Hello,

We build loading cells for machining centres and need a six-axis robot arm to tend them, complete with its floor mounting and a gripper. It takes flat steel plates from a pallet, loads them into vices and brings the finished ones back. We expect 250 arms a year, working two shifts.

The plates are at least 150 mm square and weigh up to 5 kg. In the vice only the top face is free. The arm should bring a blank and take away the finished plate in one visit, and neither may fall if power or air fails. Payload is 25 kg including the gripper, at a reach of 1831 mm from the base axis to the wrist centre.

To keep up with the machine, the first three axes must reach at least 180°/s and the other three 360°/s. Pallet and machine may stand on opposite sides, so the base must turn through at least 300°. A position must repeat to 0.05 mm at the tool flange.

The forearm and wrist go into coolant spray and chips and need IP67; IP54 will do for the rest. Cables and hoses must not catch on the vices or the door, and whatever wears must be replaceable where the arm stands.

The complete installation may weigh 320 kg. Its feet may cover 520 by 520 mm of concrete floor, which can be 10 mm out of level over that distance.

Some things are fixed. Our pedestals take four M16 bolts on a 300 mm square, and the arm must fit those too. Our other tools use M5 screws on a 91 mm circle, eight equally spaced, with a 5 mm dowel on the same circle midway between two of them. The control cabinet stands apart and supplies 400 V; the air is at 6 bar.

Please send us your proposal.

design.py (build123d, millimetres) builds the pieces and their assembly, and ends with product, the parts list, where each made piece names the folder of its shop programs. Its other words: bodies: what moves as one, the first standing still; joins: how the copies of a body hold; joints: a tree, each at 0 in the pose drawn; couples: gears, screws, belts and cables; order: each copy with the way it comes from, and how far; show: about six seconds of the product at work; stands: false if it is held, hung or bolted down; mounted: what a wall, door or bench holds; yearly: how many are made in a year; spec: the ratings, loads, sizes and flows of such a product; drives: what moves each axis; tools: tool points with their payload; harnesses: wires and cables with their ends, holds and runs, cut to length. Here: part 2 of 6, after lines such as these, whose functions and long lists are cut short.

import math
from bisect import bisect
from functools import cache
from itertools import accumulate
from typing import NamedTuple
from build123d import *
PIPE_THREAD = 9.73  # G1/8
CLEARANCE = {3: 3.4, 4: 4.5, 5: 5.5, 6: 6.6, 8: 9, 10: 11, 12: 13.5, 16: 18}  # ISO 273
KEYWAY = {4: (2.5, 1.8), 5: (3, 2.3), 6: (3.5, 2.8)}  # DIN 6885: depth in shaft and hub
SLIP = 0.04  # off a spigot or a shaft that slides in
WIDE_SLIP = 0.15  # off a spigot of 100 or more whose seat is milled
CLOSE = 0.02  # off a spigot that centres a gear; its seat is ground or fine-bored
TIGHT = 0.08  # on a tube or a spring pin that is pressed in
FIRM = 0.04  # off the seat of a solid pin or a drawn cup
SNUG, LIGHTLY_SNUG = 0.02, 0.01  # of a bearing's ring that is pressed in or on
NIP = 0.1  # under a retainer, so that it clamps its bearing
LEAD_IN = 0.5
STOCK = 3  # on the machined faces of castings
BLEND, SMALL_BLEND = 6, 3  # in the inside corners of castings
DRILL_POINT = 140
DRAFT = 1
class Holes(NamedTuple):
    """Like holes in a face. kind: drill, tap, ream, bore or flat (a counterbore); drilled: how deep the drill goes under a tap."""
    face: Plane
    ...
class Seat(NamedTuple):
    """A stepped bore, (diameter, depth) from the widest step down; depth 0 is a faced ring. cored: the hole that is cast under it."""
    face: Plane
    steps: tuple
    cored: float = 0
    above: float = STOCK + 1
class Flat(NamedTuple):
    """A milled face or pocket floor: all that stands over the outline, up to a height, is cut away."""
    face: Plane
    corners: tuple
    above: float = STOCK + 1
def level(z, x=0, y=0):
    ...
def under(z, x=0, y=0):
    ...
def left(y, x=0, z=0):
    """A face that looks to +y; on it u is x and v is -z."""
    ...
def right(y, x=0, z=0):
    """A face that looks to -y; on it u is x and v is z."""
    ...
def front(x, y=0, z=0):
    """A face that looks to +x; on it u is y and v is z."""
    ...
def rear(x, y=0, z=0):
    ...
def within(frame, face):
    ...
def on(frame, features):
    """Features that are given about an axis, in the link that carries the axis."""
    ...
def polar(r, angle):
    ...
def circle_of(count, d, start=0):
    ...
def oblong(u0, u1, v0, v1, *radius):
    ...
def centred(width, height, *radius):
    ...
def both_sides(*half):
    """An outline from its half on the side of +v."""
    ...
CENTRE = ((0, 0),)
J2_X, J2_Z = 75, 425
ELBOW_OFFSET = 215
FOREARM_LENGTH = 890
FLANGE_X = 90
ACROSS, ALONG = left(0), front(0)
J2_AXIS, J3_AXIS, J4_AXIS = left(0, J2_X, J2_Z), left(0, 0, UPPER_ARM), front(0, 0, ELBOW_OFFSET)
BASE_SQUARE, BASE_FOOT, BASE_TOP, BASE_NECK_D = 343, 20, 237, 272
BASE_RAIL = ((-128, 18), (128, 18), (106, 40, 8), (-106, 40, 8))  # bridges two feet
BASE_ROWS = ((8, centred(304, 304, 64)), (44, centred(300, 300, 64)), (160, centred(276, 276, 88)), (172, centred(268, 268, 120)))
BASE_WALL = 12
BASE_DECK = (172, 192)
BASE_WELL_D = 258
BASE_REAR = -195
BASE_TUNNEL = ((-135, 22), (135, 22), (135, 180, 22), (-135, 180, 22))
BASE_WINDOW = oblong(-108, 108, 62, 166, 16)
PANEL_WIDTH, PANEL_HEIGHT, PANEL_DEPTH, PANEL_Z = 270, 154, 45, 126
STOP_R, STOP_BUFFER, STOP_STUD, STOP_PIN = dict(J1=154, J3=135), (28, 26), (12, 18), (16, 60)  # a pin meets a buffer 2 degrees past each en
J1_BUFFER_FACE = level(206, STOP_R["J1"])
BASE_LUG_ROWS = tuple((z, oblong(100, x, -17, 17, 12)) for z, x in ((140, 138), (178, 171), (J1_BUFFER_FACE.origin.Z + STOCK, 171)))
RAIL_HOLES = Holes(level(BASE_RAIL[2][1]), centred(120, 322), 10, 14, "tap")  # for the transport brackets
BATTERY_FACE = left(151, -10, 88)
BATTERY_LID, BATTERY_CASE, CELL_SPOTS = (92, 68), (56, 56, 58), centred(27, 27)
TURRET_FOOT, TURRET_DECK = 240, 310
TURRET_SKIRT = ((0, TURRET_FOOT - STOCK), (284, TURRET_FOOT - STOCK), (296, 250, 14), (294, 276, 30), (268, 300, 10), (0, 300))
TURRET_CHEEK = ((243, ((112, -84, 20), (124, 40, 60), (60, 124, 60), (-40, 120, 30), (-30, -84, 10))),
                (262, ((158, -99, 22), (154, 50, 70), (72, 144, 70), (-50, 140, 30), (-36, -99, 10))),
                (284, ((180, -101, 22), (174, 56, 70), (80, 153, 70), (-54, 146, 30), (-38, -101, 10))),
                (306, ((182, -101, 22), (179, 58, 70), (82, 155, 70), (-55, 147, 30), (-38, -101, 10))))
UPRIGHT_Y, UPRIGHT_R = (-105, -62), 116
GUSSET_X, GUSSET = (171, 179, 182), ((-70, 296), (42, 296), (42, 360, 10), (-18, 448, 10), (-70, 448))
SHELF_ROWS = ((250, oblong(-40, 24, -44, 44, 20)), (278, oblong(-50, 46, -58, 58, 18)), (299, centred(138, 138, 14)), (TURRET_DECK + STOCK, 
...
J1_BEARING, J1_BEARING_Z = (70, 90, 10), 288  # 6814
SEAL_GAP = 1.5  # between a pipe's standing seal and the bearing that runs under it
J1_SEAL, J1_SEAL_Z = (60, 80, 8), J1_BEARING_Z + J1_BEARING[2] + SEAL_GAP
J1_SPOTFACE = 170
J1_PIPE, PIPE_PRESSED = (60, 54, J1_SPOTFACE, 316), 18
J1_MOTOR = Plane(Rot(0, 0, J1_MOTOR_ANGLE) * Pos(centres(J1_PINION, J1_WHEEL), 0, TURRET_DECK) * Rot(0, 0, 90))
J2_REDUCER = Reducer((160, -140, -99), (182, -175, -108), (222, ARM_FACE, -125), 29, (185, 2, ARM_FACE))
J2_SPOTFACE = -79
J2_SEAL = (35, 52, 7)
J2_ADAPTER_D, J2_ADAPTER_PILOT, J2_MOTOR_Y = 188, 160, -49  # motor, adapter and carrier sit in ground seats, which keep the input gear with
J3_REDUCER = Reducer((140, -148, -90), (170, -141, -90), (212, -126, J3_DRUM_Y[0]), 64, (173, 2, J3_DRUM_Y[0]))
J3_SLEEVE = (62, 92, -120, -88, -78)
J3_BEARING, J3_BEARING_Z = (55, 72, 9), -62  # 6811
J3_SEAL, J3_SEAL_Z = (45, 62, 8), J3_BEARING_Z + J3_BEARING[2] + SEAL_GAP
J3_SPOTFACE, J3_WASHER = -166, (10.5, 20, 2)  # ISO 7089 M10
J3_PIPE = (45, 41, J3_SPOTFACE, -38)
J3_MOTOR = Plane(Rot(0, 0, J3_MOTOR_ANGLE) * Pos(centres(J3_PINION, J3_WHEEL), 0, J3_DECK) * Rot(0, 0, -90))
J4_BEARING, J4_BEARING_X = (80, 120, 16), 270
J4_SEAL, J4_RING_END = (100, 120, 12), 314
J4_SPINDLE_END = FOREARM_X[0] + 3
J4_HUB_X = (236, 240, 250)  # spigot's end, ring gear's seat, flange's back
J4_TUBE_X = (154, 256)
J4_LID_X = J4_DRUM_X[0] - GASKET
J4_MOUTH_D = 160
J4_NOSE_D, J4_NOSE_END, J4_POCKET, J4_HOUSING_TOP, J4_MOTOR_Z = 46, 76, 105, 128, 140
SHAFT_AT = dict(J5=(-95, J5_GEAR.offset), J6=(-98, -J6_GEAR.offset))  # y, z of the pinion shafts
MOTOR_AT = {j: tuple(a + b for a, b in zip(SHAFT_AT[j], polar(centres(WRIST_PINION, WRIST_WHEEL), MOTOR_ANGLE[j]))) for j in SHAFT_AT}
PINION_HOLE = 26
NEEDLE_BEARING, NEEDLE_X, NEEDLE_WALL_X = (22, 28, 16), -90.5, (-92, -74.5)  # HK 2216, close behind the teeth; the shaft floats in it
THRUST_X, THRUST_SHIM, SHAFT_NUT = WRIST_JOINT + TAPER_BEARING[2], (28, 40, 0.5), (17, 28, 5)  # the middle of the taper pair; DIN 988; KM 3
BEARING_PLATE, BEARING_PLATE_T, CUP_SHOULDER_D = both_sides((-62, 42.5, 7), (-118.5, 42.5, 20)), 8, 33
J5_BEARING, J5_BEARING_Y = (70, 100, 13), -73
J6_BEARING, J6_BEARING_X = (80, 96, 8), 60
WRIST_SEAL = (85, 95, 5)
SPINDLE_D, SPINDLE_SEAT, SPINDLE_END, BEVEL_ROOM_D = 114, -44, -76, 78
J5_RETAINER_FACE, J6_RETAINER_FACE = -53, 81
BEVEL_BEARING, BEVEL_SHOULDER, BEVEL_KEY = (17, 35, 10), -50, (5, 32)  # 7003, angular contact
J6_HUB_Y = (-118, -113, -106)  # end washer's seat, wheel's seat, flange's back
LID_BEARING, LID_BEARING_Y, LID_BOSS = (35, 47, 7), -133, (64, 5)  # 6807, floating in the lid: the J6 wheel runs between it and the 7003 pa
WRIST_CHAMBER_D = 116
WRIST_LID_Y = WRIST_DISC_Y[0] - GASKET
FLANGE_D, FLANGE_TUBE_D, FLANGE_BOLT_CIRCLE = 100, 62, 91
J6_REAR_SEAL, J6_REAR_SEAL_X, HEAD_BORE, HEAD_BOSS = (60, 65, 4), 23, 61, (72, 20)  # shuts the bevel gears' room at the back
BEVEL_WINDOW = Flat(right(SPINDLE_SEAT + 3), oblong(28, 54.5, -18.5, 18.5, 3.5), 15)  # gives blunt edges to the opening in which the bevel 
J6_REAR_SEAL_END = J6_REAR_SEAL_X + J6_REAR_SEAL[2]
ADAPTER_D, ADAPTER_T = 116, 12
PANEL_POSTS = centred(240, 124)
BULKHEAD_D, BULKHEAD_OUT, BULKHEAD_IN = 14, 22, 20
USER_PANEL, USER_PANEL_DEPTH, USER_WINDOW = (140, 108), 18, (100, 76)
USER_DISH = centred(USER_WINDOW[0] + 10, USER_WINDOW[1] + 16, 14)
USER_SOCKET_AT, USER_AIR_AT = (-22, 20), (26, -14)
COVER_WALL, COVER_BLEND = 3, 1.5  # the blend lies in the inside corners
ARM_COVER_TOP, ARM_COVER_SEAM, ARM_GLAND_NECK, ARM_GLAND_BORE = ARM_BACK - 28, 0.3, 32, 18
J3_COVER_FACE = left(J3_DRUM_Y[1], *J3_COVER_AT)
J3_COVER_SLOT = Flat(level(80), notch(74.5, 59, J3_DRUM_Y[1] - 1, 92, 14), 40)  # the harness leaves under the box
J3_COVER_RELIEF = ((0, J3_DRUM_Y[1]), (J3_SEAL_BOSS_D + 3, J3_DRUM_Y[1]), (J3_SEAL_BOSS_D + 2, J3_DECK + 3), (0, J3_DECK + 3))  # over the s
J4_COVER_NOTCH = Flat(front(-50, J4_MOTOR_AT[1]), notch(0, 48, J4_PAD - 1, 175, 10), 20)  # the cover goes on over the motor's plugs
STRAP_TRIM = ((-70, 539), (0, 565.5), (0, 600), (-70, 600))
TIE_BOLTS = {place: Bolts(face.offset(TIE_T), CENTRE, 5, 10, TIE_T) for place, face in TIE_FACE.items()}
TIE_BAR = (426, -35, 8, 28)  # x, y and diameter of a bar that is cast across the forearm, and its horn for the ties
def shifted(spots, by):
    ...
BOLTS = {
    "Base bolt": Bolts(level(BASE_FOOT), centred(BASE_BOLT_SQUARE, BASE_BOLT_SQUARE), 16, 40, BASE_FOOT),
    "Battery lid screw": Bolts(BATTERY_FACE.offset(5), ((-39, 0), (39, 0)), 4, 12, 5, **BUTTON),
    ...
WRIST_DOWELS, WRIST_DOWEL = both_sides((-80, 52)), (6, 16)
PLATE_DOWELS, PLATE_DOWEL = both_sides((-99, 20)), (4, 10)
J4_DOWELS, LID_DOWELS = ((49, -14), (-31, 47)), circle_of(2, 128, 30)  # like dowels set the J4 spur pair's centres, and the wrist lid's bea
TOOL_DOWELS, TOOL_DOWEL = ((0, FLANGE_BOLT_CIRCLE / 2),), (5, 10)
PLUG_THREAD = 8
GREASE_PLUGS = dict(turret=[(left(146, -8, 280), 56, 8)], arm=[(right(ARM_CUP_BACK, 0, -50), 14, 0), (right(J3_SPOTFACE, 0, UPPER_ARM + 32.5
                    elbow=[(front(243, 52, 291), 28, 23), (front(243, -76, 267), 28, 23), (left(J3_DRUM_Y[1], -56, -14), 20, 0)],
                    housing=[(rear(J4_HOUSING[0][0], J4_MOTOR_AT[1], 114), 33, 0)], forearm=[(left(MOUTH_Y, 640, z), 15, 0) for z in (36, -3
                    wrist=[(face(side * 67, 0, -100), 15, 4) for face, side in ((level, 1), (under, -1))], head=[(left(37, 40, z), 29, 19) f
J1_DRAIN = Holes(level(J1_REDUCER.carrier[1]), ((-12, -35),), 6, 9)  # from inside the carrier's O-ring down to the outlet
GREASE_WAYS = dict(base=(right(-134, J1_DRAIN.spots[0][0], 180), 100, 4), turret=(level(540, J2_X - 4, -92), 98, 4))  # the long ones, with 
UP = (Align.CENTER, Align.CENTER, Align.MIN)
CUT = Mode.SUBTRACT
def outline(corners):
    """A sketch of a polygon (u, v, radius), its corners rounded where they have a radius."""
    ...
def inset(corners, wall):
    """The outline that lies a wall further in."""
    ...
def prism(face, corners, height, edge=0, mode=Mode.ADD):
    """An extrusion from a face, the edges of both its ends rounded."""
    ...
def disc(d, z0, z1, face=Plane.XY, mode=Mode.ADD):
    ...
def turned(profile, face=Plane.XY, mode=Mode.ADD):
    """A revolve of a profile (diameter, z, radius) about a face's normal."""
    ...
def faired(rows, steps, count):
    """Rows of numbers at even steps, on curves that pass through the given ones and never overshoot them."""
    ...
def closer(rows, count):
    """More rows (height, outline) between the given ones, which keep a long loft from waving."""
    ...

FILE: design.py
def lofted(face, rows, wall=0, ruled=False, edge=0):
    """A solid through rows (height, outline), a wall inside them; edge rounds its last end."""
    with BuildPart(mode=Mode.PRIVATE) as solid:
        loft([face(height) * outline(inset(corners, wall)) for height, corners in rows], ruled=ruled)
        if edge:
            last = face(rows[-1][0])
            fillet([e for e in solid.edges() if abs(last.to_local_coords(e.center()).Z) < 0.001], edge)
    return solid.part


def broken(profile, size=LEAD_IN):
    """A turned profile with a chamfer on each square outside corner."""
    points = [Vector(d / 2, z) for d, z in profile]
    side = sum(a.cross(b).Z for a, b in zip(points, points[1:] + points[:1]))
    result = []
    for k, point in enumerate(points):
        a, b = point - points[k - 1], points[(k + 1) % len(points)] - point
        if point.X and a.cross(b).Z * side > 0 and abs(a.dot(b)) < 0.001 and min(a.length, b.length) > 2.4 * size:
            result += [point - a.normalized() * size, point + b.normalized() * size]
        else:
            result.append(point)
    return tuple((round(2 * p.X, 3), round(p.Y, 3)) for p in result)


def stepped(outside, inside):
    """A turned profile from its outside and its bore, each given as z, diameter, z, diameter, ... z."""
    def steps(run):
        def ramp(k, i):  # a step of a few tenths is a short cone
            return i * (0 < k + 2 * i < len(run) and 0 < run[k + 2 * i] - run[k] < 0.9)
        return [(run[k], run[k + i] - ramp(k, i)) for k in range(1, len(run), 2) for i in (-1, 1)]
    return broken(steps(outside) + steps(inside)[::-1])


def cutter(feature):
    """The profile that a hole or a seat takes out."""
    if isinstance(feature, Seat):
        points, top, mouth = [(0, feature.above)], feature.above, True
        for d, depth in feature.steps:
            if depth and mouth:
                points += [(d + 2 * LEAD_IN, top)] * bool(top) + [(d + 2 * LEAD_IN, 0)]
                top, mouth = -LEAD_IN, False
            points += [(d, top), (d, -depth)]
            top = -depth
        return [*points, (0, top)]
    d, depth = feature.drill
    point = 0 if feature.flat_bottomed else d / 2 / math.tan(math.radians(DRILL_POINT / 2))
    deeper = [(d, -feature.depth), (d, -depth)] if d < feature.d else []
    return [(0, 0), (feature.d, 0), (feature.d, -feature.depth), *deeper, (0, -depth - point)]


def machine(features):
    """Cuts faces, seats and holes into the piece that is being built."""
    for feature in features:
        if isinstance(feature, Flat):
            prism(feature.face, feature.corners, feature.above, mode=CUT)
        elif isinstance(feature, Seat):
            turned(cutter(feature), feature.face, CUT)
        else:
            hole = turned(cutter(feature), mode=Mode.PRIVATE)
            with Locations(feature.face), Locations(*feature.spots):
                add(hole, mode=CUT)


def lathe_piece(profile, holes=()):
    with BuildPart() as piece:
        turned(profile)
        machine(holes)
    return piece.part


def hexagon(across_flats):
    return circle_of(6, across_flats / math.cos(math.pi / 6))


def octagon(square, corner, radius):
    a, b = square / 2, square / 2 - corner
    return both_sides(*((u, v, radius) for u, v in ((a, b), (b, a), (-b, a), (-a, b))))


def teardrop(r0, r1, centre):
    """The corners of the web between a circle about the origin and a smaller one."""
    heading, spread = math.degrees(math.atan2(centre.Y, centre.X)), math.degrees(math.acos((r0 - r1) / centre.length))
    return [tuple(Vector(polar(r, heading + side * spread)) + centre * far)[:2] for r, side, far in ((r0, -1, 0), (r1, -1, 1), (r1, 1, 1), (r0, 1, 0))]


def section(x, y0, y1, z0, z1, n, mid, slope):
    """The outline across x: y0 to y1 wide at the parting, mid, and z0 to z1 high; n is its fullness above and below, slope its draft."""
    y, half, edges = (y0 + y1) / 2, (y1 - y0) / 2, []
    for high, power in zip((z1 - mid, z0 - mid), n):
        lean = min(slope * abs(high), 0.6 * half)
        turns = [k * math.pi / 400 for k in range(401)]
        rise = [abs(math.sin(t)) ** (2 / power) if 0 < k < 400 else 0 for k, t in enumerate(turns)]
        fine = [Vector(x, y + (half - lean * r) * math.copysign(abs(math.cos(t)) ** (2 / power), math.cos(t)), mid + high * r) for t, r in zip(turns, rise)]
        run = [0, *accumulate((b - a).length for a, b in zip(fine, fine[1:]))]
        spots = [(bisect(run, s := run[-1] * k / 12) - 1, s) for k in range(1, 12)]
        points = [fine[0], *(fine[i] + (fine[i + 1] - fine[i]) * ((s - run[i]) / (run[i + 1] - run[i])) for i, s in spots), fine[-1]]
        ways = [Vector(0, -lean, way * high).normalized() * (run[-1] / 12) for way in (1, -1)]
        edges.append(Edge.make_spline(points, ways, parameters=list(range(13)), scale=False))
    return Wire(edges)


def barrel(row, depth):
    """Rows that close a beam's end round a joint's axis."""
    x, y0, y1, z0, z1, n, mid = row
    y, rows = (y0 + y1) / 2, []
    for f in (0.12, 0.2, 0.3, 0.4, 0.5, 0.6, 0.7, 0.8, 0.87, 0.93, 0.97, 0.99, 1):
        fz = 1 - (1 - f) ** 4 * 1.3
        rows.append((x + depth * (1 - math.sqrt(1 - f * f)), y + (y0 - y) * f, y + (y1 - y) * f, mid + (z0 - mid) * fz, mid + (z1 - mid) * fz, n, mid))
    return rows


def even(rows):
    flat = [(*r[:5], *r[5], r[6]) for r in rows]
    steps = [math.hypot(b[0] - a[0], max(abs(v - u) for u, v in zip(a[1:5], b[1:5]))) for a, b in zip(flat, flat[1:])]
    return [(*r[:5], (r[5], r[6]), r[7]) for r in faired(flat, steps, 40)]


def beam(rows, radii, at, wall=0, draft=1.5):
    """A smooth link through rows (x, y0, y1, z0, z1, n, mid) with a barrel at each end; with a wall, the room inside it."""
    rows = [(x, y0 + wall, y1 - wall, z0 + wall, z1 - wall, n, mid) for x, y0, y1, z0, z1, n, mid in rows]
    first, last = (rows[0][0] + wall, *rows[0][1:]), (rows[-1][0] - wall, *rows[-1][1:])
    rows = even(barrel(first, radii[0] - wall) + rows[1:-1] + barrel(last, wall - radii[1])[::-1])
    return Solid.make_loft([at * section(*row, math.tan(math.radians(draft))) for row in rows])


# ---------------------------------------------------------------- castings: the outside with its stock

@cache
def base_outside():
    with BuildPart() as base:
        add(lofted(level, BASE_ROWS, ruled=True))
        disc(BASE_NECK_D, 160, BASE_TOP + STOCK)
        fillet(base.edges(Select.NEW), SMALL_BLEND)
        for turn in range(0, 360, 90):  # a foot at each corner, and a rail from foot to foot
            spin = Rot(0, 0, turn)
            prism(Plane(spin * level(-STOCK).location), oblong(104, BASE_SQUARE / 2, 104, BASE_SQUARE / 2, 14), BASE_FOOT + STOCK + 1)
            prism(Plane(spin * front(BASE_SQUARE / 2 - 1).location), BASE_RAIL, -40)
        prism(front(BASE_REAR + 6), BASE_TUNNEL, 130)
        prism(front(BASE_REAR - STOCK, 0, PANEL_Z), centred(PANEL_WIDTH + 2, PANEL_HEIGHT + 2, 5), 14)
        prism(BATTERY_FACE.offset(STOCK), inset(centred(*BATTERY_LID, 8), -2), -20)
        add(lofted(level, BASE_LUG_ROWS, ruled=True))
    return base.part


@cache
def turret_outside():
    x0, x1 = J2_X - UPRIGHT_R, J2_X + UPRIGHT_R
    with BuildPart() as turret:
        turned(TURRET_SKIRT)
        add(lofted(level, TURRET_CHEEK))
        fillet(turret.edges(Select.NEW), BLEND)
        crown = ((x0, 256), (130, 250, 30), (x1, 284, 40), (x1, J2_Z + UPRIGHT_R, UPRIGHT_R - 1), (x0, J2_Z + UPRIGHT_R, UPRIGHT_R - 1))
        prism(right(UPRIGHT_Y[1] - 1), crown, UPRIGHT_Y[1] - 1 - UPRIGHT_Y[0], edge=7)
        disc(J2_ADAPTER_D, UPRIGHT_Y[1] - 5, UPRIGHT_Y[1] + STOCK, J2_AXIS)
        prism(front(GUSSET_X[0]), GUSSET, GUSSET_X[1] - GUSSET_X[0])
        for y, z in BOLTS["Shoulder cover screw"].spots:
            disc(12, *GUSSET_X[1:], front(0, y, z))
        add(lofted(lambda z: J1_MOTOR.offset(z - TURRET_DECK), SHELF_ROWS, ruled=True))
        disc(96, 290, TURRET_DECK + 2)
        disc(26, STOCK, -20, EYE_FACE)
        fillet(turret.edges(Select.NEW), SMALL_BLEND)
        turned(((0, STOCK), (40, STOCK), (40, -44, 10), (0, -44)), J1_PIN_FACE)
        disc(*TURRET_LEDGE)
        prism(TURRET_MARK, centred(14, 16, 3), 22, edge=2)  # the zero mark of J2
    return turret.part


@cache
def upper_arm_outside():
    with BuildPart() as arm:
        add(beam(ARM_ROWS, ARM_HUB_R, ARM_PLANE))
        for axis, d in ((ACROSS, 222), (J3_AXIS, 190)):
            turned(((0, ARM_FACE + STOCK), (d, ARM_FACE + STOCK), (d + 3, -186), (0, -186)), axis)
            turned(((0, ARM_BACK - STOCK), (ARM_RIM_D, ARM_BACK - STOCK), (ARM_RIM_D + 3, -212), (0, -212)), axis)
        for x, z, slope in ARM_PADS:
            with BuildSketch(left(-165, x, z)):
                SlotCenterToCenter(ARM_PAD_HOLES, 22, rotation=-slope)
            extrude(amount=165 + ARM_FACE + STOCK, taper=4)
        with BuildSketch(ARM_BUFFER_FACE.offset(-8)):
            Circle(27)
            with Locations(ARM_BUFFER_FACE.to_local_coords(ARM_SPARE_FACE.origin)):
                Circle(14)
            Polygon(*teardrop(27, 14, ARM_BUFFER_FACE.to_local_coords(ARM_SPARE_FACE.origin)), align=None)
        extrude(amount=8 + STOCK, taper=15)
        turned(((0, STOCK), (34, STOCK), (40, -8), (0, -8)), J3_BUFFER_FACE)
    return arm.part


@cache
def elbow_outside():
    y0, y1 = J3_DRUM_Y
    with BuildPart() as elbow:
        turned(J4_DRUM, J4_AXIS)
        prism(right(ELBOW_BLOCK_Y[1]), ELBOW_BLOCK, ELBOW_BLOCK_Y[1] - ELBOW_BLOCK_Y[0], edge=8)
        prism(right(y1 - 2), ELBOW_WEB, y1 - y0 - 8, edge=5)
        turned(((0, y0 - STOCK), (J3_DRUM_D, y0 - STOCK), (J3_DRUM_D - 4, y1, 10), (0, y1)), ACROSS)
        fillet(elbow.edges(Select.NEW), BLEND)
        disc(J3_SEAL_BOSS_D, y1 - 1, J3_DECK + 2, ACROSS)
        disc(34, STOCK, -8, J3_PIN_FACE)
        disc(18, 0, -4, within(J3_COVER_FACE, level(0, *BOLTS["J3 cover screw"].spots[0])))
        prism(within(ACROSS, J3_MOTOR).offset(STOCK), centred(94, 94, 10), -10)
        add(lofted(SLANT.offset, J4_BOSS_ROWS, ruled=True))
        add(lofted(level, ((290, oblong(171, 256, -52, 52, 8)), (ELBOW_PAD_Z + STOCK, oblong(171, 222, -36, 36, 5))), ruled=True))
        prism(BOX_SEAT.offset(STOCK), centred(*BOX_FOOT[:2], 4), -8)
        disc(J4_REAR_BOSS_D, J4_DRUM_X[0] - STOCK, J4_DRUM_X[0] + 4, J4_AXIS)
        prism(front(258, 83, ELBOW_OFFSET), centred(12, 20, 3), 44, edge=2)  # the zero mark of J4
    return elbow.part


@cache
def forearm_skin(wall=0):
    return lofted(front, closer(FOREARM_ROWS, 30), wall)


@cache
def forearm_outside():
    with BuildPart() as forearm:
        add(forearm_skin())
        prism(level(-80), MOUTH, 160, mode=CUT)
        prism(level(-80), oblong(SIDE_COVER_X[0], SIDE_COVER_X[1] - STOCK, -140, SIDE_COVER_Y - STOCK), 160, mode=CUT)
        prism(front(FOREARM_X[0] + 2, 66), centred(14, 22, 4), 38, edge=3)  # the zero mark of J4
    return forearm.part


@cache
def wrist_body_outside():
    y0, y1 = WRIST_DISC_Y
    with BuildPart() as wrist:
        add(lofted(front, closer(WRIST_ROWS, 11)))
        for side in (1, -1):
            prism(front(WRIST_JOINT), [(y, side * z, r) for y, z, r in WRIST_FLUTE], 100, mode=CUT)
        prism(front(WRIST_JOINT - STOCK), WRIST_FLANGE, WRIST_FLANGE_T + STOCK)
        disc(WRIST_DISC_D + 2, y0 - STOCK, y0 - 30, ACROSS, CUT)
        turned(((0, y0 - STOCK), (WRIST_DISC_D, y0 - STOCK), (WRIST_DISC_D, y1 - 6, 8), (WRIST_DISC_D - 14, y1 + STOCK), (0, y1 + STOCK)), ACROSS)
    return wrist.part


@cache
def wrist_head_outside():
    y0, y1 = HEAD_DISC_Y
    with BuildPart() as head:
        add(lofted(front, ((HEAD_X[1] + STOCK, HEAD_BLOCK), (HEAD_X[0] + 6, HEAD_BLOCK), (HEAD_X[0], inset(HEAD_BLOCK, 4))), ruled=True))
        turned(((0, y0 - STOCK), (HEAD_DISC_D, y0 - STOCK), (HEAD_DISC_D - 1, y1, 4), (0, y1)), ACROSS)
        disc(*HEAD_BOSS, HEAD_X[0] + 1, ALONG)
        prism(HEAD_PAD_FACE, HEAD_PAD, -3)
    return head.part

# ---------------------------------------------------------------- castings: what is machined, and what the cores leave

def motor_groove(motor):
    return motor.pilot_d + 2 * GROOVE_WIDTH * MOTOR_CORD, SQUEEZED * MOTOR_CORD


def motor_seat(motor, face, pinion_room):
    return Seat(face, (motor_groove(motor), (motor.pilot_d, motor.pilot + 2), pinion_room))


def reducer_seat(reducer, facing_d, gear_room_d, bearing, bearing_z, seal, pipe_room_d):
    """From the flange's face: the case's pilot, the centre gear's room, its bearing, a relief for the inner ring and the pipe's seal."""
    face = reducer.flange[2]
    top = bearing_z + bearing[2] - face
    return Seat(under(face), ((facing_d, 0), (reducer.case[0], reducer.case[2] + 2 - face), (gear_room_d, bearing_z - face), (bearing[1], top),
                              (bearing[1] - 5, top + SEAL_GAP), (seal[1], top + SEAL_GAP + seal[2])), pipe_room_d)


def grease_ports(link):
    ports = [(PLUG_THREAD, *port) for port in GREASE_PLUGS.get(link, ())] + [(PIPE_THREAD, *port) for name, port in GREASE_WAYS.items() if name == link]
    return [Holes(face.offset(sunk), CENTRE, 15, sunk, "flat") for _, face, _, sunk in ports if sunk] + [Holes(face, CENTRE, m, 12, "tap", reach) for m, face, reach, _ in ports]


def buffer_seat(face, d):
    return [Seat(face, ((d, 0),)), Holes(face, CENTRE, STOP_STUD[0], STOP_STUD[1] + 3, "tap")]


def pin_seat(face, d):
    return [Seat(face, ((d, 0),)), Holes(face, CENTRE, STOP_PIN[0] - FIRM, STOP_PIN[1] / 2, "bore")]


BASE_CUTS = [
    *(Flat(under(0), shifted(centred(76, 76, 10), corner)) for corner in centred(276, 276)),
    Seat(under(J1_SPOTFACE), ((166, 0),), J1_PIPE[0] - 2 * STOCK), *TIE_BOLTS["base"].tapped, *BOLTS["Base bolt"].clear_from_behind,
    Seat(level(BASE_TOP), ((BASE_NECK_D + 4, 0),), BASE_WELL_D),
    Seat(level(BASE_DECK[1]), ((J1_REDUCER.carrier[0], BASE_DECK[1] - J1_REDUCER.carrier[1]), (J1_PIPE[0], 26)), J1_PIPE[0] - 2 * STOCK),
    *BOLTS["J1 carrier screw"].clear_from_behind, Holes(level(BASE_FOOT + 12), BOLTS["Base bolt"].spots, 28, 12, "flat"),
    Flat(rear(BASE_REAR, 0, PANEL_Z), centred(PANEL_WIDTH + 12, PANEL_HEIGHT + 12, 10)), Holes(rear(BASE_REAR, 0, PANEL_Z), PANEL_POSTS, 5, 13, "tap"),
    Flat(BATTERY_FACE, inset(centred(*BATTERY_LID, 8), -4)), *BOLTS["Battery lid screw"].tapped, *BOLTS["Battery case screw"].tapped,
    *buffer_seat(J1_BUFFER_FACE, 32), J1_DRAIN, *grease_ports("base"), RAIL_HOLES, *BOLTS["Base blanking screw"].tapped, *BOLTS["Base earth screw"].tapped]
TURRET_CUTS = [
    reducer_seat(J1_REDUCER, 294, 190, J1_BEARING, J1_BEARING_Z, J1_SEAL, 66), *BOLTS["J1 case screw"].tapped,
    Flat(J1_MOTOR, centred(142, 142, 14)), motor_seat(J1_SERVO, J1_MOTOR, (58, 56)), *BOLTS["J1 motor screw"].tapped, *TIE_BOLTS["turret"].tapped,
    Seat(EYE_FACE, ((30, 0),)), Holes(EYE_FACE, CENTRE, 8, 16, "tap"),
    *on(J2_AXIS, [Seat(under(UPRIGHT_Y[0]), ((J2_REDUCER.carrier[0], J2_REDUCER.carrier[2] - UPRIGHT_Y[0]),), 42),
                  Seat(level(UPRIGHT_Y[1]), ((J2_ADAPTER_D + 2, 0), (J2_ADAPTER_PILOT, UPRIGHT_Y[1] - J2_SPOTFACE), (J2_SEAL[1], UPRIGHT_Y[1] - J2_SPOTFACE + J2_SEAL[2])), 42),
                  *BOLTS["J2 carrier screw"].clear_from_behind, *BOLTS["J2 adapter screw"].tapped]),
    *BOLTS["Shoulder cover screw"].tapped_through(GUSSET_X[2] - GUSSET_X[0]), *BOLTS["Shoulder strap screw"].tapped, *BOLTS["Turret blanking screw"].tapped,
    *grease_ports("turret"), *pin_seat(J1_PIN_FACE, 44)]
UPPER_ARM_CUTS = [
    *on(ACROSS, [Seat(level(ARM_FACE), ((226, 0), (J2_REDUCER.case[0], ARM_FACE - J2_REDUCER.case[1] + 2))), *BOLTS["J2 case screw"].tapped]),
    *on(J3_AXIS, [Seat(level(ARM_FACE), ((194, 0), (J3_REDUCER.carrier[0], ARM_FACE - J3_REDUCER.carrier[1]), (J3_PIPE[0], 27)), J3_PIPE[0] - 2 * STOCK),
                  *BOLTS["J3 carrier screw"].clear_from_behind, Seat(under(J3_SPOTFACE), ((138, 0),), J3_PIPE[0] - 2 * STOCK)]),
    *(cut for axis in (ACROSS, J3_AXIS) for cut in on(axis, [Seat(under(ARM_BACK), ((ARM_RIM_D + 4, 0),), ARM_PORT_D), *BOLTS["J2 cable cover screw"].tapped])),
    *(cut for x, z, slope in ARM_PADS for pad in [Plane(left(ARM_FACE, x, z).location * Rot(0, 0, -slope))]
      for cut in (Flat(pad, centred(ARM_PAD_HOLES + 24, 24, 10)), Holes(pad, circle_of(2, ARM_PAD_HOLES), 6, 7, "tap"))),
    Flat(ARM_BUFFER_FACE, oblong(-66, 28, -28, 28, 10)), *BOLTS["Buffer screw"].tapped, Holes(ARM_SPARE_FACE, CENTRE, 10, 15, "tap"), *buffer_seat(J3_BUFFER_FACE, 40),
    Seat(ARM_EARTH_FACE, ((30, 0),)), *BOLTS["Arm earth screw"].tapped, *grease_ports("arm")]
ELBOW_CUTS = [
    *on(ACROSS, [reducer_seat(J3_REDUCER, 220, 142, J3_BEARING, J3_BEARING_Z, J3_SEAL, 50), *BOLTS["J3 case screw"].tapped,
                 Flat(J3_MOTOR, centred(96, 96, 10)), motor_seat(J3_SERVO, J3_MOTOR, (42, 48)), *BOLTS["J3 motor screw"].tapped]),
    *BOLTS["J3 cover screw"].tapped, *TIE_BOLTS["elbow"].tapped,
    *on(J4_AXIS, [Seat(level(J4_DRUM_X[1]), ((152, 0), (J4_BEARING[1], J4_DRUM_X[1] - J4_BEARING_X)), 106), *BOLTS["J4 ring screw"].clear_from_behind,
                  Seat(under(J4_DRUM_X[0]), ((J4_REAR_BOSS_D + 2, 0), (J4_MOUTH_D, 15)), J4_MOUTH_D - 2 * STOCK), *BOLTS["J4 lid screw"].tapped,
                  Seat(BOLTS["J4 ring screw"].face, ((146, 0),), 106)]),
    *on(SLANT, [Flat(level(J4_PAD), oblong(-58, 82, -40, 92, 10), 15), Seat(level(J4_PAD), ((J4_NOSE_D, 28),), 38), *BOLTS["J4 housing screw"].tapped, *BOLTS["J4 cover screw"].tapped]),
    Flat(level(ELBOW_PAD_Z), oblong(164, 232, -44, 44, 10)), Holes(level(ELBOW_PAD_Z), ELBOW_PAD_HOLES, 6, 8, "tap"),
    Flat(BOX_SEAT, inset(centred(*BOX_FOOT[:2], 6), -4)), *BOLTS["Box foot screw"].tapped, *BOLTS["User panel screw"].tapped_through(14),
    *grease_ports("elbow"), *pin_seat(J3_PIN_FACE, 38)]
FOREARM_CUTS = [
    Flat(rear(FOREARM_X[0]), oblong(-78, 70, -70, 70, 10)), Seat(rear(FOREARM_X[0]), ((J4_SEAL[0], J4_SPINDLE_END - FOREARM_X[0]),), PASSAGE_D),
    *on(ALONG, BOLTS["J4 hub screw"].tapped),
    Flat(front(FOREARM_X[1]), oblong(-132, -30, -66, 66, 10)), *on(level(0, FOREARM_LENGTH), BOLTS["Wrist screw"].tapped),
    Holes(front(FOREARM_X[1]), WRIST_DOWELS, WRIST_DOWEL[0], WRIST_DOWEL[1] / 2 + 1, "ream"),
    *(Flat(right(y), oblong(SIDE_COVER_X[1] - 21, SIDE_COVER_X[1], -z, z, 10), 43) for y, z in ((SIDE_COVER_Y, 88), (GEAR_WALL_PAD[1][0] + 2, 58))), *BOLTS["Motor plate screw"].clear,
    Flat(right(SIDE_COVER_Y), oblong(*SIDE_COVER_X, -88, 88, 10)), *BOLTS["Side cover screw"].tapped,
    Holes(front(GEAR_WALL_X[1]), tuple(MOTOR_AT.values()), PINION_HOLE, 8, "flat"), Holes(front(GEAR_WALL_X[1]), PLATE_DOWELS, PLATE_DOWEL[0], 8, "ream"), *grease_ports("forearm")]
WRIST_BODY_CUTS = [
    Flat(rear(WRIST_JOINT), inset(WRIST_FLANGE, -3)), *BOLTS["Wrist screw"].clear_from_behind, *BOLTS["Bearing plate screw"].tapped, *grease_ports("wrist"),
    *(Seat(rear(WRIST_JOINT, *at), ((TAPER_BEARING[1], 2 * TAPER_BEARING[2] + THRUST_SHIM[2]),), CUP_SHOULDER_D) for at in SHAFT_AT.values()),
    *(Holes(rear(NEEDLE_WALL_X[0], *at), CENTRE, NEEDLE_BEARING[1] - FIRM, NEEDLE_WALL_X[1] - NEEDLE_WALL_X[0] + 1, "bore") for at in SHAFT_AT.values()),
    Holes(rear(WRIST_JOINT), WRIST_DOWELS, WRIST_DOWEL[0], WRIST_DOWEL[1] / 2, "ream"),
    *on(ACROSS, [Seat(level(WRIST_DISC_Y[1]), ((134, 0), (J5_BEARING[1], WRIST_DISC_Y[1] - J5_BEARING_Y)), 90), *BOLTS["J5 retainer screw"].tapped,
                 Seat(under(WRIST_DISC_Y[0]), ((WRIST_DISC_D + 4, 0), (WRIST_CHAMBER_D, SPINDLE_END - WRIST_DISC_Y[0])), 90, 22), *BOLTS["Wrist lid screw"].tapped,
                 Holes(under(WRIST_DISC_Y[0]), tuple((u, -v) for u, v in LID_DOWELS), PLATE_DOWEL[0], PLATE_DOWEL[1] / 2, "ream")])]
WRIST_HEAD_CUTS = [
    Flat(right(HEAD_DISC_Y[0]), oblong(-68, 76, -68, 68, 10)),
    *on(ACROSS, [Seat(under(HEAD_DISC_Y[0]), ((SPINDLE_D, SPINDLE_SEAT - HEAD_DISC_Y[0]), (BEVEL_ROOM_D, 18))), *BOLTS["Head screw"].clear_from_behind, BOLTS["Head screw"].clear[1]]),
    BEVEL_WINDOW, Flat(front(HEAD_X[1]), oblong(-62, 66, -66, 66, 10)),
    *on(ALONG, [Seat(level(HEAD_X[1]), ((J6_BEARING[1], HEAD_X[1] - J6_BEARING_X), (92, HEAD_X[1] - J6_REAR_SEAL_END), (J6_REAR_SEAL[1], HEAD_X[1] - J6_REAR_SEAL_X), (HEAD_BORE, 48)), HEAD_BORE - 2 * STOCK),
                *BOLTS["J6 retainer screw"].tapped]), *grease_ports("head")]


def seat_cores(cuts, print_length=14):
    """Adds the sand that leaves each seat with its stock."""
    for seat in cuts:
        if isinstance(seat, Seat) and (seat.cored or seat.steps[-1][1]):
            steps = [(d - 2 * STOCK, depth - STOCK) for d, depth in seat.steps if depth >= STOCK and d - 2 * STOCK > seat.cored]
            steps += [(seat.cored, seat.steps[-1][1] + 16)] * bool(seat.cored)
            tops = [print_length, *(-depth for _, depth in steps)]
            turned([(0, tops[0]), *((d, z) for k, (d, _) in enumerate(steps) for z in tops[k:k + 2]), (0, tops[-1])], seat.face)


def base_room():
    with BuildPart() as room:
        add(lofted(level, ((-14, BASE_ROWS[1][1]), (BASE_DECK[0], centred(266, 266, 122))), BASE_WALL + 4, ruled=True))
        prism(front(BASE_REAR - 14), BASE_WINDOW, 160)
        prism(BATTERY_FACE.offset(14), centred(BATTERY_CASE[0] + 3, BATTERY_CASE[1] + 3, 8), -60)
        disc(162, J1_SPOTFACE - STOCK, BASE_DECK[1], mode=CUT)
        turned(((0, BASE_DECK[1]), (BASE_WELL_D, BASE_DECK[1], 5), (BASE_WELL_D, BASE_TOP + 14), (0, BASE_TOP + 14)))
        seat_cores(BASE_CUTS)
    return room.part


def turret_room():
    with BuildPart() as room:
        seat_cores(TURRET_CUTS)
    return room.part


def upper_arm_room():
    with BuildPart() as room:
        add(beam(ARM_ROWS, ARM_HUB_R, ARM_PLANE, ARM_WALL))
        disc(244, ARM_CUP_BACK, ARM_FACE, ACROSS, CUT)  # the walls that the reducers are bolted to
        disc(216, J3_SPOTFACE + 2, ARM_FACE, J3_AXIS, CUT)
        disc(134, J3_SPOTFACE - STOCK, ARM_FACE, J3_AXIS, CUT)
        disc(30, 0, -24, ARM_BUFFER_FACE, CUT)
        disc(22, 0, -24, ARM_SPARE_FACE, CUT)
        disc(30, 0, -30, J3_BUFFER_FACE, CUT)
        disc(18, STOCK, -12, ARM_EARTH_FACE, CUT)
        for x, z, horn in ARM_TIE_POSTS:
            disc(TIE_BAR[2] + 2, ARM_BACK, ARM_FACE, left(0, x, z), CUT)
            disc(TIE_BAR[2], 0, horn * TIE_BAR[3], level(z, x, ARM_TIE_Y), CUT)
        seat_cores(UPPER_ARM_CUTS)
        for axis in (ACROSS, J3_AXIS):
            disc(ARM_PORT_D, ARM_BACK, ARM_PORT_END, axis)
            with BuildPart():
                turned(ARM_RIM_CORE, axis)
                for spot in BOLTS["J2 cable cover screw"].spots:
                    disc(ARM_RIM_BOSS_D, ARM_BACK, ARM_PORT_END, within(axis, level(0, *spot)), CUT)
    return room.part


def elbow_room():
    with BuildPart() as room:
        turned(J4_CHAMBER, J4_AXIS)
        prism(SLANT.offset(J4_PAD), oblong(-46, 74, -30, 80), -18, mode=CUT)  # the pad of the gear housing
        for face, *_ in GREASE_PLUGS["elbow"][:2]:
            disc(16, 8, -16, face, CUT)
        prism(right(ELBOW_BLOCK_Y[1] - 10), ELBOW_ROOM, ELBOW_BLOCK_Y[1] - ELBOW_BLOCK_Y[0] - 20)
        prism(UNDERSIDE.offset(14), centred(*USER_WINDOW, 12), -30)
        prism(front(142), oblong(-30, 48, 10, 76, 12), 26)  # the user lines come in here
        seat_cores(ELBOW_CUTS)
    return room.part


def side_cover_bosses(r):
    """Outlines that tie each screw of the forearm's cover to the wall beside it."""
    return [oblong(x - r, x + r, z - math.copysign(r, z), math.copysign(80, z), r - 1) for x, z in BOLTS["Side cover screw"].spots]


def forearm_room():
    with BuildPart() as room:
        add(forearm_skin(FOREARM_WALL))
        prism(level(-80), oblong(344, 654, -140, 80), 160, mode=Mode.INTERSECT)
        prism(level(-80), PARTITIONS, 160, mode=CUT)
        prism(front(SIDE_COVER_X[1] - STOCK), GEAR_WALL_PAD, 6, mode=CUT)
        for boss in side_cover_bosses(5.5):
            prism(right(SIDE_COVER_Y + 15), boss, 20, mode=CUT)
        disc(TIE_BAR[2], -80, 80, level(0, *TIE_BAR[:2]), CUT)
        disc(TIE_BAR[2] - 1, 0, TIE_BAR[3], front(*TIE_BAR[:2]), CUT)
        disc(PASSAGE_D, BULKHEAD_X[0] - 5, BULKHEAD_X[1] + 5, ALONG)
        disc(PASSAGE_D, FOREARM_X[0], 350, ALONG)
        prism(front(640), GEAR_MOUTH, 56)
        seat_cores(FOREARM_CUTS)
    return room.part


def wrist_body_room():
    with BuildPart() as room:
        prism(rear(NEEDLE_WALL_X[0]), WRIST_ROOM, 82)
        prism(front(NEEDLE_WALL_X[1]), oblong(-117, -76.5, -40.5, 40.5, 17), 46.5)
        for at in SHAFT_AT.values():
            disc(NEEDLE_BEARING[1] - 2 * STOCK, *NEEDLE_WALL_X, front(0, *at))
        seat_cores(WRIST_BODY_CUTS)
    return room.part


def wrist_head_room():
    with BuildPart() as room:
        seat_cores(WRIST_HEAD_CUTS)
    return room.part


def casting(outside, room, cuts):
    with BuildPart() as piece:
        add(outside)
        add(room, mode=CUT)
        machine(cuts)
    return piece.part


def make_base():
    return casting(base_outside(), base_room(), BASE_CUTS)


def make_turret():
    return casting(turret_outside(), turret_room(), TURRET_CUTS)


def make_upper_arm():
    return casting(upper_arm_outside(), upper_arm_room(), UPPER_ARM_CUTS)


def make_elbow():
    return casting(elbow_outside(), elbow_room(), ELBOW_CUTS)


def make_forearm():
    return casting(forearm_outside(), forearm_room(), FOREARM_CUTS)


def make_wrist_body():
    return casting(wrist_body_outside(), wrist_body_room(), WRIST_BODY_CUTS)


def make_wrist_head():
    return casting(wrist_head_outside(), wrist_head_room(), WRIST_HEAD_CUTS)


# ---------------------------------------------------------------- moulded covers: the skin, then the room in it

def lugs(bolts, d, room_d=0, room=40):
    """A round lug under each screw of a cover and, if need be, a flute for the head and the key."""
    with BuildPart(mode=Mode.PRIVATE) as lug:
        Cone(d / 2, d / 2 - 0.1, bolts.grip, align=UP)
    with Locations(bolts.face.offset(-bolts.grip)), Locations(*bolts.spots):
        add(lug.part)
    if room_d:
        flutes(bolts.face, bolts.spots, room_d, room)


def flutes(face, spots, d, length):
    with Locations(face), Locations(*spots):
        Cone(d / 2, d / 2 + length * math.tan(math.radians(DRAFT)), length, align=UP, mode=CUT)


@cache
def shoulder_cover_skin():
    with BuildPart() as skin:
        add(lofted(right, SHOULDER_ROWS, edge=9))
        top = (Rot(SHOULDER_PULL, 0, 0) * skin.part).bounding_box().max.Z
        split(bisect_by=Plane(Rot(-SHOULDER_PULL, 0, 0)).offset(top - 0.4), keep=Keep.BOTTOM)  # a small flat for the sprue
    return skin.part


SHOULDER_HOLES = [cut for bolts in (BOLTS["Shoulder cover screw"], BOLTS["Shoulder strap screw"]) for cut in bolts._replace(sunk=2).clear]


def make_shoulder_cover():
    room = ((SHOULDER_ROWS[0][0] - 1, SHOULDER_ROWS[0][1]), *SHOULDER_ROWS[1:-1], (SHOULDER_ROWS[-1][0] - COVER_WALL, SHOULDER_ROWS[-1][1]))
    leaning, strap = Rot(-SHOULDER_PULL, 0, 0), BOLTS["Shoulder strap screw"]
    with BuildPart() as cover:
        add(shoulder_cover_skin())
        with BuildPart(mode=CUT):
            add(lofted(right, room, COVER_WALL, edge=6))
            for y, z in BOLTS["Shoulder cover screw"].spots:  # a rib behind each screw
                add(lofted(Plane(Pos(GUSSET_X[2], y, z) * leaning).offset, ((-8, oblong(0.14, 8, -6, 6)), (150, oblong(-1.5, 8, -8, 8))), ruled=True), mode=CUT)
        machine([SHOULDER_HEM, SHOULDER_SEAM])
        with BuildPart():  # the rear strap hangs from the roof
            add(lofted(Plane(Pos(strap.face.origin) * leaning).offset, ((-10, oblong(-0.2, 2.2, -10, 10)), (160, oblong(-1.8, 3.8, -14, 14))), ruled=True))
            prism(front(-60), STRAP_TRIM, 40, mode=CUT)
        machine(SHOULDER_HOLES)
    return cover.part


def cable_cover_skin():
    rim = BOLTS["J2 cable cover screw"].face.origin.Z
    return lathe_piece(((0, ARM_BACK), (ARM_RIM_D, ARM_BACK), (ARM_RIM_D - 0.14, rim, 2), (148, rim, 2), (124, ARM_COVER_TOP, 18), (0, ARM_COVER_TOP)))


def make_j3_cable_cover():
    with BuildPart() as cover:
        add(cable_cover_skin())
        turned(((0, ARM_BACK), (ARM_PORT_D, ARM_BACK), (120, ARM_COVER_TOP + COVER_WALL, 15), (0, ARM_COVER_TOP + COVER_WALL)), mode=CUT)
        machine(BOLTS["J3 cable cover screw"].clear)
    return cover.part


def make_j2_cable_cover():
    """One of two like halves, which close round the gland once the harness lies in the arm."""
    lean = (ARM_BACK - ARM_COVER_TOP) * math.tan(math.radians(DRAFT / 2))
    with BuildPart() as cover:
        add(make_j3_cable_cover())
        prism(front(-ARM_RIM_D), ((-ARM_COVER_SEAM - lean, ARM_BACK + 1), (-ARM_COVER_SEAM / 2, ARM_COVER_TOP - 1), (ARM_RIM_D, ARM_COVER_TOP - 1), (ARM_RIM_D, ARM_BACK + 1)), 2 * ARM_RIM_D, mode=CUT)
        prism(level(ARM_COVER_TOP), centred(ARM_GLAND_NECK + ARM_COVER_SEAM, ARM_GLAND_NECK + ARM_COVER_SEAM, 3), COVER_WALL, mode=CUT)
    return cover.part


def j3_motor_cover_skin():
    d, top = J3_COVER_D, J3_COVER_END - J3_DRUM_Y[1]
    with BuildPart() as skin:
        turned(((0, 0), (d + 2, 0), (d - 4, top - 6, 24), (16, top), (0, top)), J3_COVER_FACE)
        lugs(BOLTS["J3 cover screw"], 16)
    return skin.part


def make_j3_motor_cover():
    d, top = J3_COVER_D - 2 * COVER_WALL, J3_COVER_END - J3_DRUM_Y[1] - COVER_WALL
    with BuildPart() as cover:
        add(j3_motor_cover_skin())
        turned(((0, 0), (d + 2, 0), (d - 4, top - 6, 24 - COVER_WALL), (16, top), (0, top)), J3_COVER_FACE, CUT)
        turned(J3_COVER_RELIEF, ACROSS, CUT)
        machine([J3_COVER_SLOT, *BOLTS["J3 cover screw"].clear])
    return cover.part


def j4_motor_cover_skin():
    with BuildPart() as skin:
        add(lofted(level, J4_COVER_ROWS, ruled=True, edge=2.5))
        lugs(BOLTS["J4 cover screw"], 14, 9, 120)
    return skin.part


def make_j4_motor_cover():
    room = ((J4_PAD - 1, J4_COVER_ROWS[0][1]), *J4_COVER_ROWS[1:-1], (J4_COVER_ROWS[-1][0] - COVER_WALL, J4_COVER_ROWS[-1][1]))
    with BuildPart() as cover:
        add(j4_motor_cover_skin())
        with BuildPart(mode=CUT) as hollow:
            add(lofted(level, room, 2.5, ruled=True, edge=COVER_BLEND))
            fillet(hollow.edges().filter_by_position(Axis.Z, room[-2][0] - 0.1, room[-2][0] + 0.1), COVER_WALL)
            flutes(level(J4_PAD - 1), BOLTS["J4 cover screw"].spots, 13.4, 130)
        machine([J4_COVER_NOTCH, *BOLTS["J4 cover screw"].clear])
    return cover.part


def side_cover_slab(x0, x1, y):
    """Keeps what lies to the right of a rim, between a drafted rear end and a square front end."""
    prism(level(-80), ((x0, y), (x0 + 0.6, -140), (x1, -140), (x1, y)), 160, mode=Mode.INTERSECT)


def forearm_cover_skin():
    with BuildPart() as skin:
        add(forearm_skin())
        side_cover_slab(SIDE_COVER_X[0] + SIDE_COVER_GAP, SIDE_COVER_X[1] - SIDE_COVER_GAP, SIDE_COVER_Y - SIDE_COVER_GAP)
        for name in ("Side cover screw", "Side cover front screw"):
            flutes(*BOLTS[name][:2], 7.6, 45)
    return skin.part

def make_forearm_cover():
    rear_bolts, front_bolts = BOLTS["Side cover screw"], BOLTS["Side cover front screw"]
    with BuildPart() as cover:
        add(forearm_cover_skin())
        with BuildPart(mode=CUT) as room:
            add(forearm_skin(COVER_WALL))
            side_cover_slab(SIDE_COVER_X[0] + SIDE_COVER_GAP + COVER_WALL, SIDE_COVER_X[1] + 5, SIDE_COVER_Y + 1)
            fillet(room.faces().sort_by(Axis.X)[0].edges().sort_by(Axis.Y)[:-1], COVER_BLEND)
            for boss in side_cover_bosses(6.8):
                add(lofted(right, ((SIDE_COVER_Y + 2, boss), (-140, inset(boss, -1))), ruled=True), mode=CUT)
            flutes(front_bolts.face.offset(-front_bolts.grip), front_bolts.spots, 10, 20)  # bosses that stand on the motor plate's edge
        for x, z in rear_bolts.spots:  # stops that keep the foam from being crushed
            disc(8, 0, SIDE_COVER_GAP, right(SIDE_COVER_Y, x, z))
        machine(rear_bolts.clear + front_bolts.clear)
    return cover.part


def user_panel_skin():
    rim = centred(*USER_PANEL, 10)
    with BuildPart() as skin:
        add(lofted(level, ((0, rim), (BOLTS["User panel screw"].grip, inset(rim, 0.07))), ruled=True))
        add(lofted(level, ((0, USER_DISH), (USER_PANEL_DEPTH, inset(USER_DISH, 3))), edge=5))
        fillet(skin.edges(Select.NEW).group_by(Axis.Z)[-1], COVER_BLEND)
    return skin.part


def make_user_panel():
    bolts = BOLTS["User panel screw"]
    with BuildPart() as panel:
        add(user_panel_skin())
        add(lofted(level, ((-1, USER_DISH), (USER_PANEL_DEPTH - COVER_WALL, inset(USER_DISH, 3))), COVER_WALL, edge=2), mode=CUT)
        fillet(panel.faces().sort_by(Axis.Z)[0].inner_wires()[0].edges(), COVER_BLEND + COVER_WALL)
        machine([*bolts._replace(face=level(bolts.grip)).clear, Holes(level(USER_PANEL_DEPTH), (USER_SOCKET_AT, USER_AIR_AT), BULKHEAD_D + 0.5, 5)])
    return panel.part


# ---------------------------------------------------------------- spur gears

def half_tooth(module, teeth, r, backlash):
    """Half the angle that a 20 degree involute tooth spans at a radius."""
    pitch = module * teeth / 2
    base = pitch * math.cos(math.radians(20))
    at_pitch, at_r = (math.acos(min(base / radius, 1)) for radius in (pitch, r))
    return math.degrees((math.pi * module / 2 - backlash) / (2 * pitch) + math.tan(at_pitch) - at_pitch - math.tan(at_r) + at_r)


def hob(gear, z0):
    """Cuts the gaps between a gear's teeth, from z0 up."""
    pitch, step = gear.module * gear.teeth / 2, 360 / gear.teeth
    root, tip = pitch - 1.25 * gear.module, pitch + 1.1 * gear.module
    foot = max(pitch * math.cos(math.radians(20)), root + 0.2 * gear.module)
    flank = [polar(r, step / 2 - half_tooth(gear.module, gear.teeth, r, BACKLASH * gear.module)) for r in (root, foot, pitch, tip)]
    with BuildSketch(mode=Mode.PRIVATE) as gap:
        with BuildLine():
            Line(flank[0], flank[1])
            ThreePointArc(*flank[1:])
            Line(flank[3], (tip + 1, 0))
            mirror(about=Plane.XZ)
            Line(flank[0], (flank[0][0], -flank[0][1]))
        make_face()
    cut = extrude(level(z0) * gap.face(), gear.width, (0, 0, 1), mode=Mode.PRIVATE)
    with PolarLocations(0, gear.teeth, step / 2):
        add(cut, mode=CUT)


def tip_d(gear):
    return gear.module * (gear.teeth + 2)


def spur_blank(gear):
    return stepped((-gear.length, tip_d(gear), gear.width - gear.length, gear.hub_d, 0), (-gear.length, gear.bore, 0))


def keyway(bore, key, z0, z1):
    prism(level(z0), oblong(0, bore / 2 + KEYWAY[key][1], -key / 2, key / 2), z1 - z0, mode=CUT)


def key_seat(shaft_d, key, z):
    """The closed keyway in a shaft, on its +x side, its middle at z."""
    width, length = key
    return Flat(front(shaft_d / 2 - KEYWAY[width][0], 0, z), centred(width, length, width / 2 - 0.01), KEYWAY[width][0])


def spur(gear):
    with BuildPart() as piece:
        turned(spur_blank(gear))
        hob(gear, -gear.length)
        keyway(gear.bore, gear.key, -gear.length, 0)
    return piece.part


def shank_blank(gear):
    return stepped((-gear.length, tip_d(gear), gear.width - gear.length, gear.hub_d, 0, SHANK[0] - CLOSE, SHANK[1]), (-gear.length, 0, SHANK[1]))


def cross_hole(d, z):
    return [Holes(front(d / 2, 0, z), CENTRE, SHANK_PIN[0], d + 0.5)]


SHANK_HOLE = cross_hole(SHANK[0] - CLOSE, SHANK_PIN_Z)


def shank_pinion(gear):
    with BuildPart() as piece:
        turned(shank_blank(gear))
        machine(SHANK_HOLE)
        hob(gear, -gear.length)
    return piece.part


def centre_gear_blank(gear, sleeve, bearing, bearing_z):
    z, top = sleeve[4], bearing_z + bearing[2] - 1
    return stepped((z - 3, gear.hub_d - SLIP, z, tip_d(gear), z + gear.width, gear.hub_d, bearing_z, bearing[0] + LIGHTLY_SNUG, top), (z - 3, gear.bore, top))


J1_CENTRE_GEAR = centre_gear_blank(J1_WHEEL, J1_SLEEVE, J1_BEARING, J1_BEARING_Z)
J3_CENTRE_GEAR = centre_gear_blank(J3_WHEEL, J3_SLEEVE, J3_BEARING, J3_BEARING_Z)


def centre_gear(blank, gear, z, bolts):
    with BuildPart() as piece:
        turned(blank)
        machine(bolts.clear)
        hob(gear, z)
    return piece.part


def make_j1_centre_gear():
    return centre_gear(J1_CENTRE_GEAR, J1_WHEEL, J1_SLEEVE[4], BOLTS["J1 gear screw"])


def make_j3_centre_gear():
    return centre_gear(J3_CENTRE_GEAR, J3_WHEEL, J3_SLEEVE[4], BOLTS["J3 gear screw"])


def make_j1_pinion():
    return spur(J1_PINION)


def make_j3_pinion():
    return spur(J3_PINION)


def make_j4_pinion():
    return shank_pinion(J4_PINION)


def make_j4_spur_wheel():
    return spur(J4_WHEEL)


def make_wrist_pinion():
    return shank_pinion(WRIST_PINION)


def make_wrist_spur_wheel():
    return spur(WRIST_WHEEL)


# ---------------------------------------------------------------- turned pieces

def pipe(d, bore, seat, end):
    """A cable pipe with a collar; it is tight where it is pressed in, and its seal runs further up."""
    return stepped((seat - 4, d + 5, seat, d + TIGHT, seat + PIPE_PRESSED, d, end), (seat - 4, bore, end))


def spacer(bearing, z0, z1):
    """Between the inner rings of a pair: the shaft's end screw clamps through it, and not through the rolling rows."""
    return stepped((z0, bearing[0] + 5, z1), (z0, bearing[0] + 0.2, z1))


J1_CABLE_PIPE, J3_CABLE_PIPE = pipe(*J1_PIPE), pipe(*J3_PIPE)
J4_TUBE = stepped((J4_TUBE_X[0], J1_SEAL[0], J4_HUB_X[0], J1_SEAL[0] + TIGHT, J4_TUBE_X[1]), (J4_TUBE_X[0], PASSAGE_D, J4_TUBE_X[1]))
J2_ADAPTER = stepped((UPRIGHT_Y[1] - 4, J2_ADAPTER_PILOT - CLOSE, UPRIGHT_Y[1], J2_ADAPTER_D, J2_MOTOR_Y), (UPRIGHT_Y[1] - 4, J2_SERVO.pilot_d, J2_MOTOR_Y))
J2_ADAPTER_HOLES = [*BOLTS["J2 adapter screw"].clear, *BOLTS["J2 motor screw"].tapped_through(17), *TIE_BOLTS["adapter"].tapped]
J4_BEARING_END = J4_BEARING_X + J4_BEARING[2]
J4_RING = stepped((J4_BEARING_END, J4_BEARING[1] - WIDE_SLIP, J4_DRUM_X[1] + NIP, 147, 304, 140, J4_RING_END), (J4_BEARING_END, 106, J4_RING_END - J4_SEAL[2], J4_SEAL[1], J4_RING_END))
J4_RING_HOLES = BOLTS["J4 ring screw"].tapped
J4_SPINDLE = stepped((J4_BEARING_X + 5, J4_BEARING[0], J4_BEARING_END, 92, J4_BEARING_END + 4, J4_SEAL[0] - WIDE_SLIP, J4_SPINDLE_END), (J4_BEARING_X + 5, PASSAGE_D, J4_SPINDLE_END))
J4_SPINDLE_HOLES = [Holes(level(J4_SPINDLE_END), BOLTS["J4 hub screw"].spots, CLEARANCE[5], J4_SPINDLE_END - J4_BEARING_X - 4.5)]
J4_HUB = stepped((J4_HUB_X[0], J4_GEAR.bore - SLIP, J4_HUB_X[1], J4_GEAR.outer - 4, J4_HUB_X[2], 90, J4_BEARING_X, J4_BEARING[0] - SLIP, J4_BEARING_X + 4.8),
                 (J4_HUB_X[0], J1_SEAL[0], J4_TUBE_X[1], PASSAGE_D, J4_BEARING_X + 4.8))
J4_HUB_HOLES = [Holes(under(J4_HUB_X[0]), BOLTS["J4 hub screw"].spots, CLEARANCE[5], J4_BEARING_X + 5.3 - J4_HUB_X[0]), *BOLTS["J4 gear screw"].tapped]
J4_LID = stepped((J4_LID_X - 9, 92, J4_LID_X - 5, J4_DRUM_D - 2, J4_LID_X, J4_MOUTH_D - WIDE_SLIP, J4_LID_X + 4), (J4_LID_X - 9, J1_SEAL[1], J4_LID_X - 1, 68, J4_LID_X + 4))
J4_LID_HOLES = BOLTS["J4 lid screw"].clear
BEVEL_SPACER_Y = (SPINDLE_END + BEVEL_BEARING[2], BEVEL_SHOULDER - BEVEL_BEARING[2])
BEVEL_SPACER = spacer(BEVEL_BEARING, *BEVEL_SPACER_Y)
J5_BEARING_END = J5_BEARING_Y + J5_BEARING[2]
J5_RETAINER = stepped((WRIST_DISC_Y[1] + NIP, 124, J5_RETAINER_FACE),
                      (WRIST_DISC_Y[1] + NIP, J5_BEARING[1] + SLIP, J5_BEARING_END, 90, J5_RETAINER_FACE - WRIST_SEAL[2], WRIST_SEAL[1], J5_RETAINER_FACE))
J5_RETAINER_HOLES = BOLTS["J5 retainer screw"].clear
J5_SPINDLE = stepped((SPINDLE_END, J5_GEAR.bore - SLIP, J5_BEARING_Y + 0.2, J5_BEARING[0], J5_BEARING_END, 81, J5_BEARING_END + 1.5, WRIST_SEAL[0], HEAD_DISC_Y[0], SPINDLE_D - WIDE_SLIP, SPINDLE_SEAT),
                     (SPINDLE_END, BEVEL_BEARING[1] - LIGHTLY_SNUG, BEVEL_SPACER_Y[0], 30, BEVEL_SPACER_Y[1], BEVEL_BEARING[1] - LIGHTLY_SNUG, BEVEL_SHOULDER + 0.5, BEVEL_ROOM_D, SPINDLE_SEAT))
J5_SPINDLE_HOLES = [*BOLTS["J5 wheel screw"].tapped, *BOLTS["Head screw"].tapped_through(8)]
LID_FLOOR = LID_BEARING_Y + LID_BEARING[2]
J6_HUB = stepped((LID_BEARING_Y, LID_BEARING[0] + LIGHTLY_SNUG, LID_FLOOR, 38, J6_HUB_Y[0], J5_GEAR.bore - SLIP, J6_HUB_Y[1], 66, J6_HUB_Y[2], 30, SPINDLE_END - 3, 24, SPINDLE_END),
                 (LID_BEARING_Y, 24, J6_HUB_Y[0], BEVEL_BEARING[0], SPINDLE_END))
J6_HUB_HOLES = BOLTS["J6 wheel screw"].tapped_through(7)
WRIST_LID_FACE = WRIST_LID_Y - 10
WRIST_LID = stepped((WRIST_LID_FACE - LID_BOSS[1], LID_BOSS[0], WRIST_LID_FACE, WRIST_DISC_D, WRIST_LID_Y, WRIST_CHAMBER_D - WIDE_SLIP, WRIST_LID_Y + 3),
                    (WRIST_LID_FACE - LID_BOSS[1], 0, LID_BEARING_Y - 1, LID_BEARING[1], LID_FLOOR, 104, WRIST_LID_Y + 3))
WRIST_LID_HOLES = [*BOLTS["Wrist lid screw"].clear, Holes(level(WRIST_LID_Y), LID_DOWELS, PLATE_DOWEL[0], PLATE_DOWEL[1] / 2, "ream")]
J6_BEARING_END = J6_BEARING_X + J6_BEARING[2]
TOOL_FLANGE = stepped((HEAD_X[0], J6_REAR_SEAL[0], J6_REAR_SEAL_END + 1, FLANGE_TUBE_D, J6_BEARING_X + 0.2, J6_BEARING[0], J6_BEARING_END, WRIST_SEAL[0],
                       J6_RETAINER_FACE + 1, FLANGE_D - SLIP, FLANGE_X), (HEAD_X[0], PASSAGE_D, FLANGE_X))
TOOL_FLANGE_HOLES = [*BOLTS["Bevel ring screw"].clear, Holes(level(FLANGE_X), TOOL_DOWELS, TOOL_DOWEL[0], TOOL_DOWEL[1] / 2, "ream"),
                     *on(level(FLANGE_X), BOLTS["Adapter screw"]._replace(spots=circle_of(8, FLANGE_BOLT_CIRCLE, 22.5)).tapped_through(8))]
TOOL_ADAPTER = stepped((-4, ADAPTER_D, ADAPTER_T), (-4, FLANGE_D, 0, PASSAGE_D, ADAPTER_T))
TOOL_ADAPTER_HOLES = [*BOLTS["Adapter screw"].clear, *BOLTS["Hub screw"].clear, Holes(level(ADAPTER_T), TOOL_DOWELS, TOOL_DOWEL[0], ADAPTER_T + 1, "ream")]
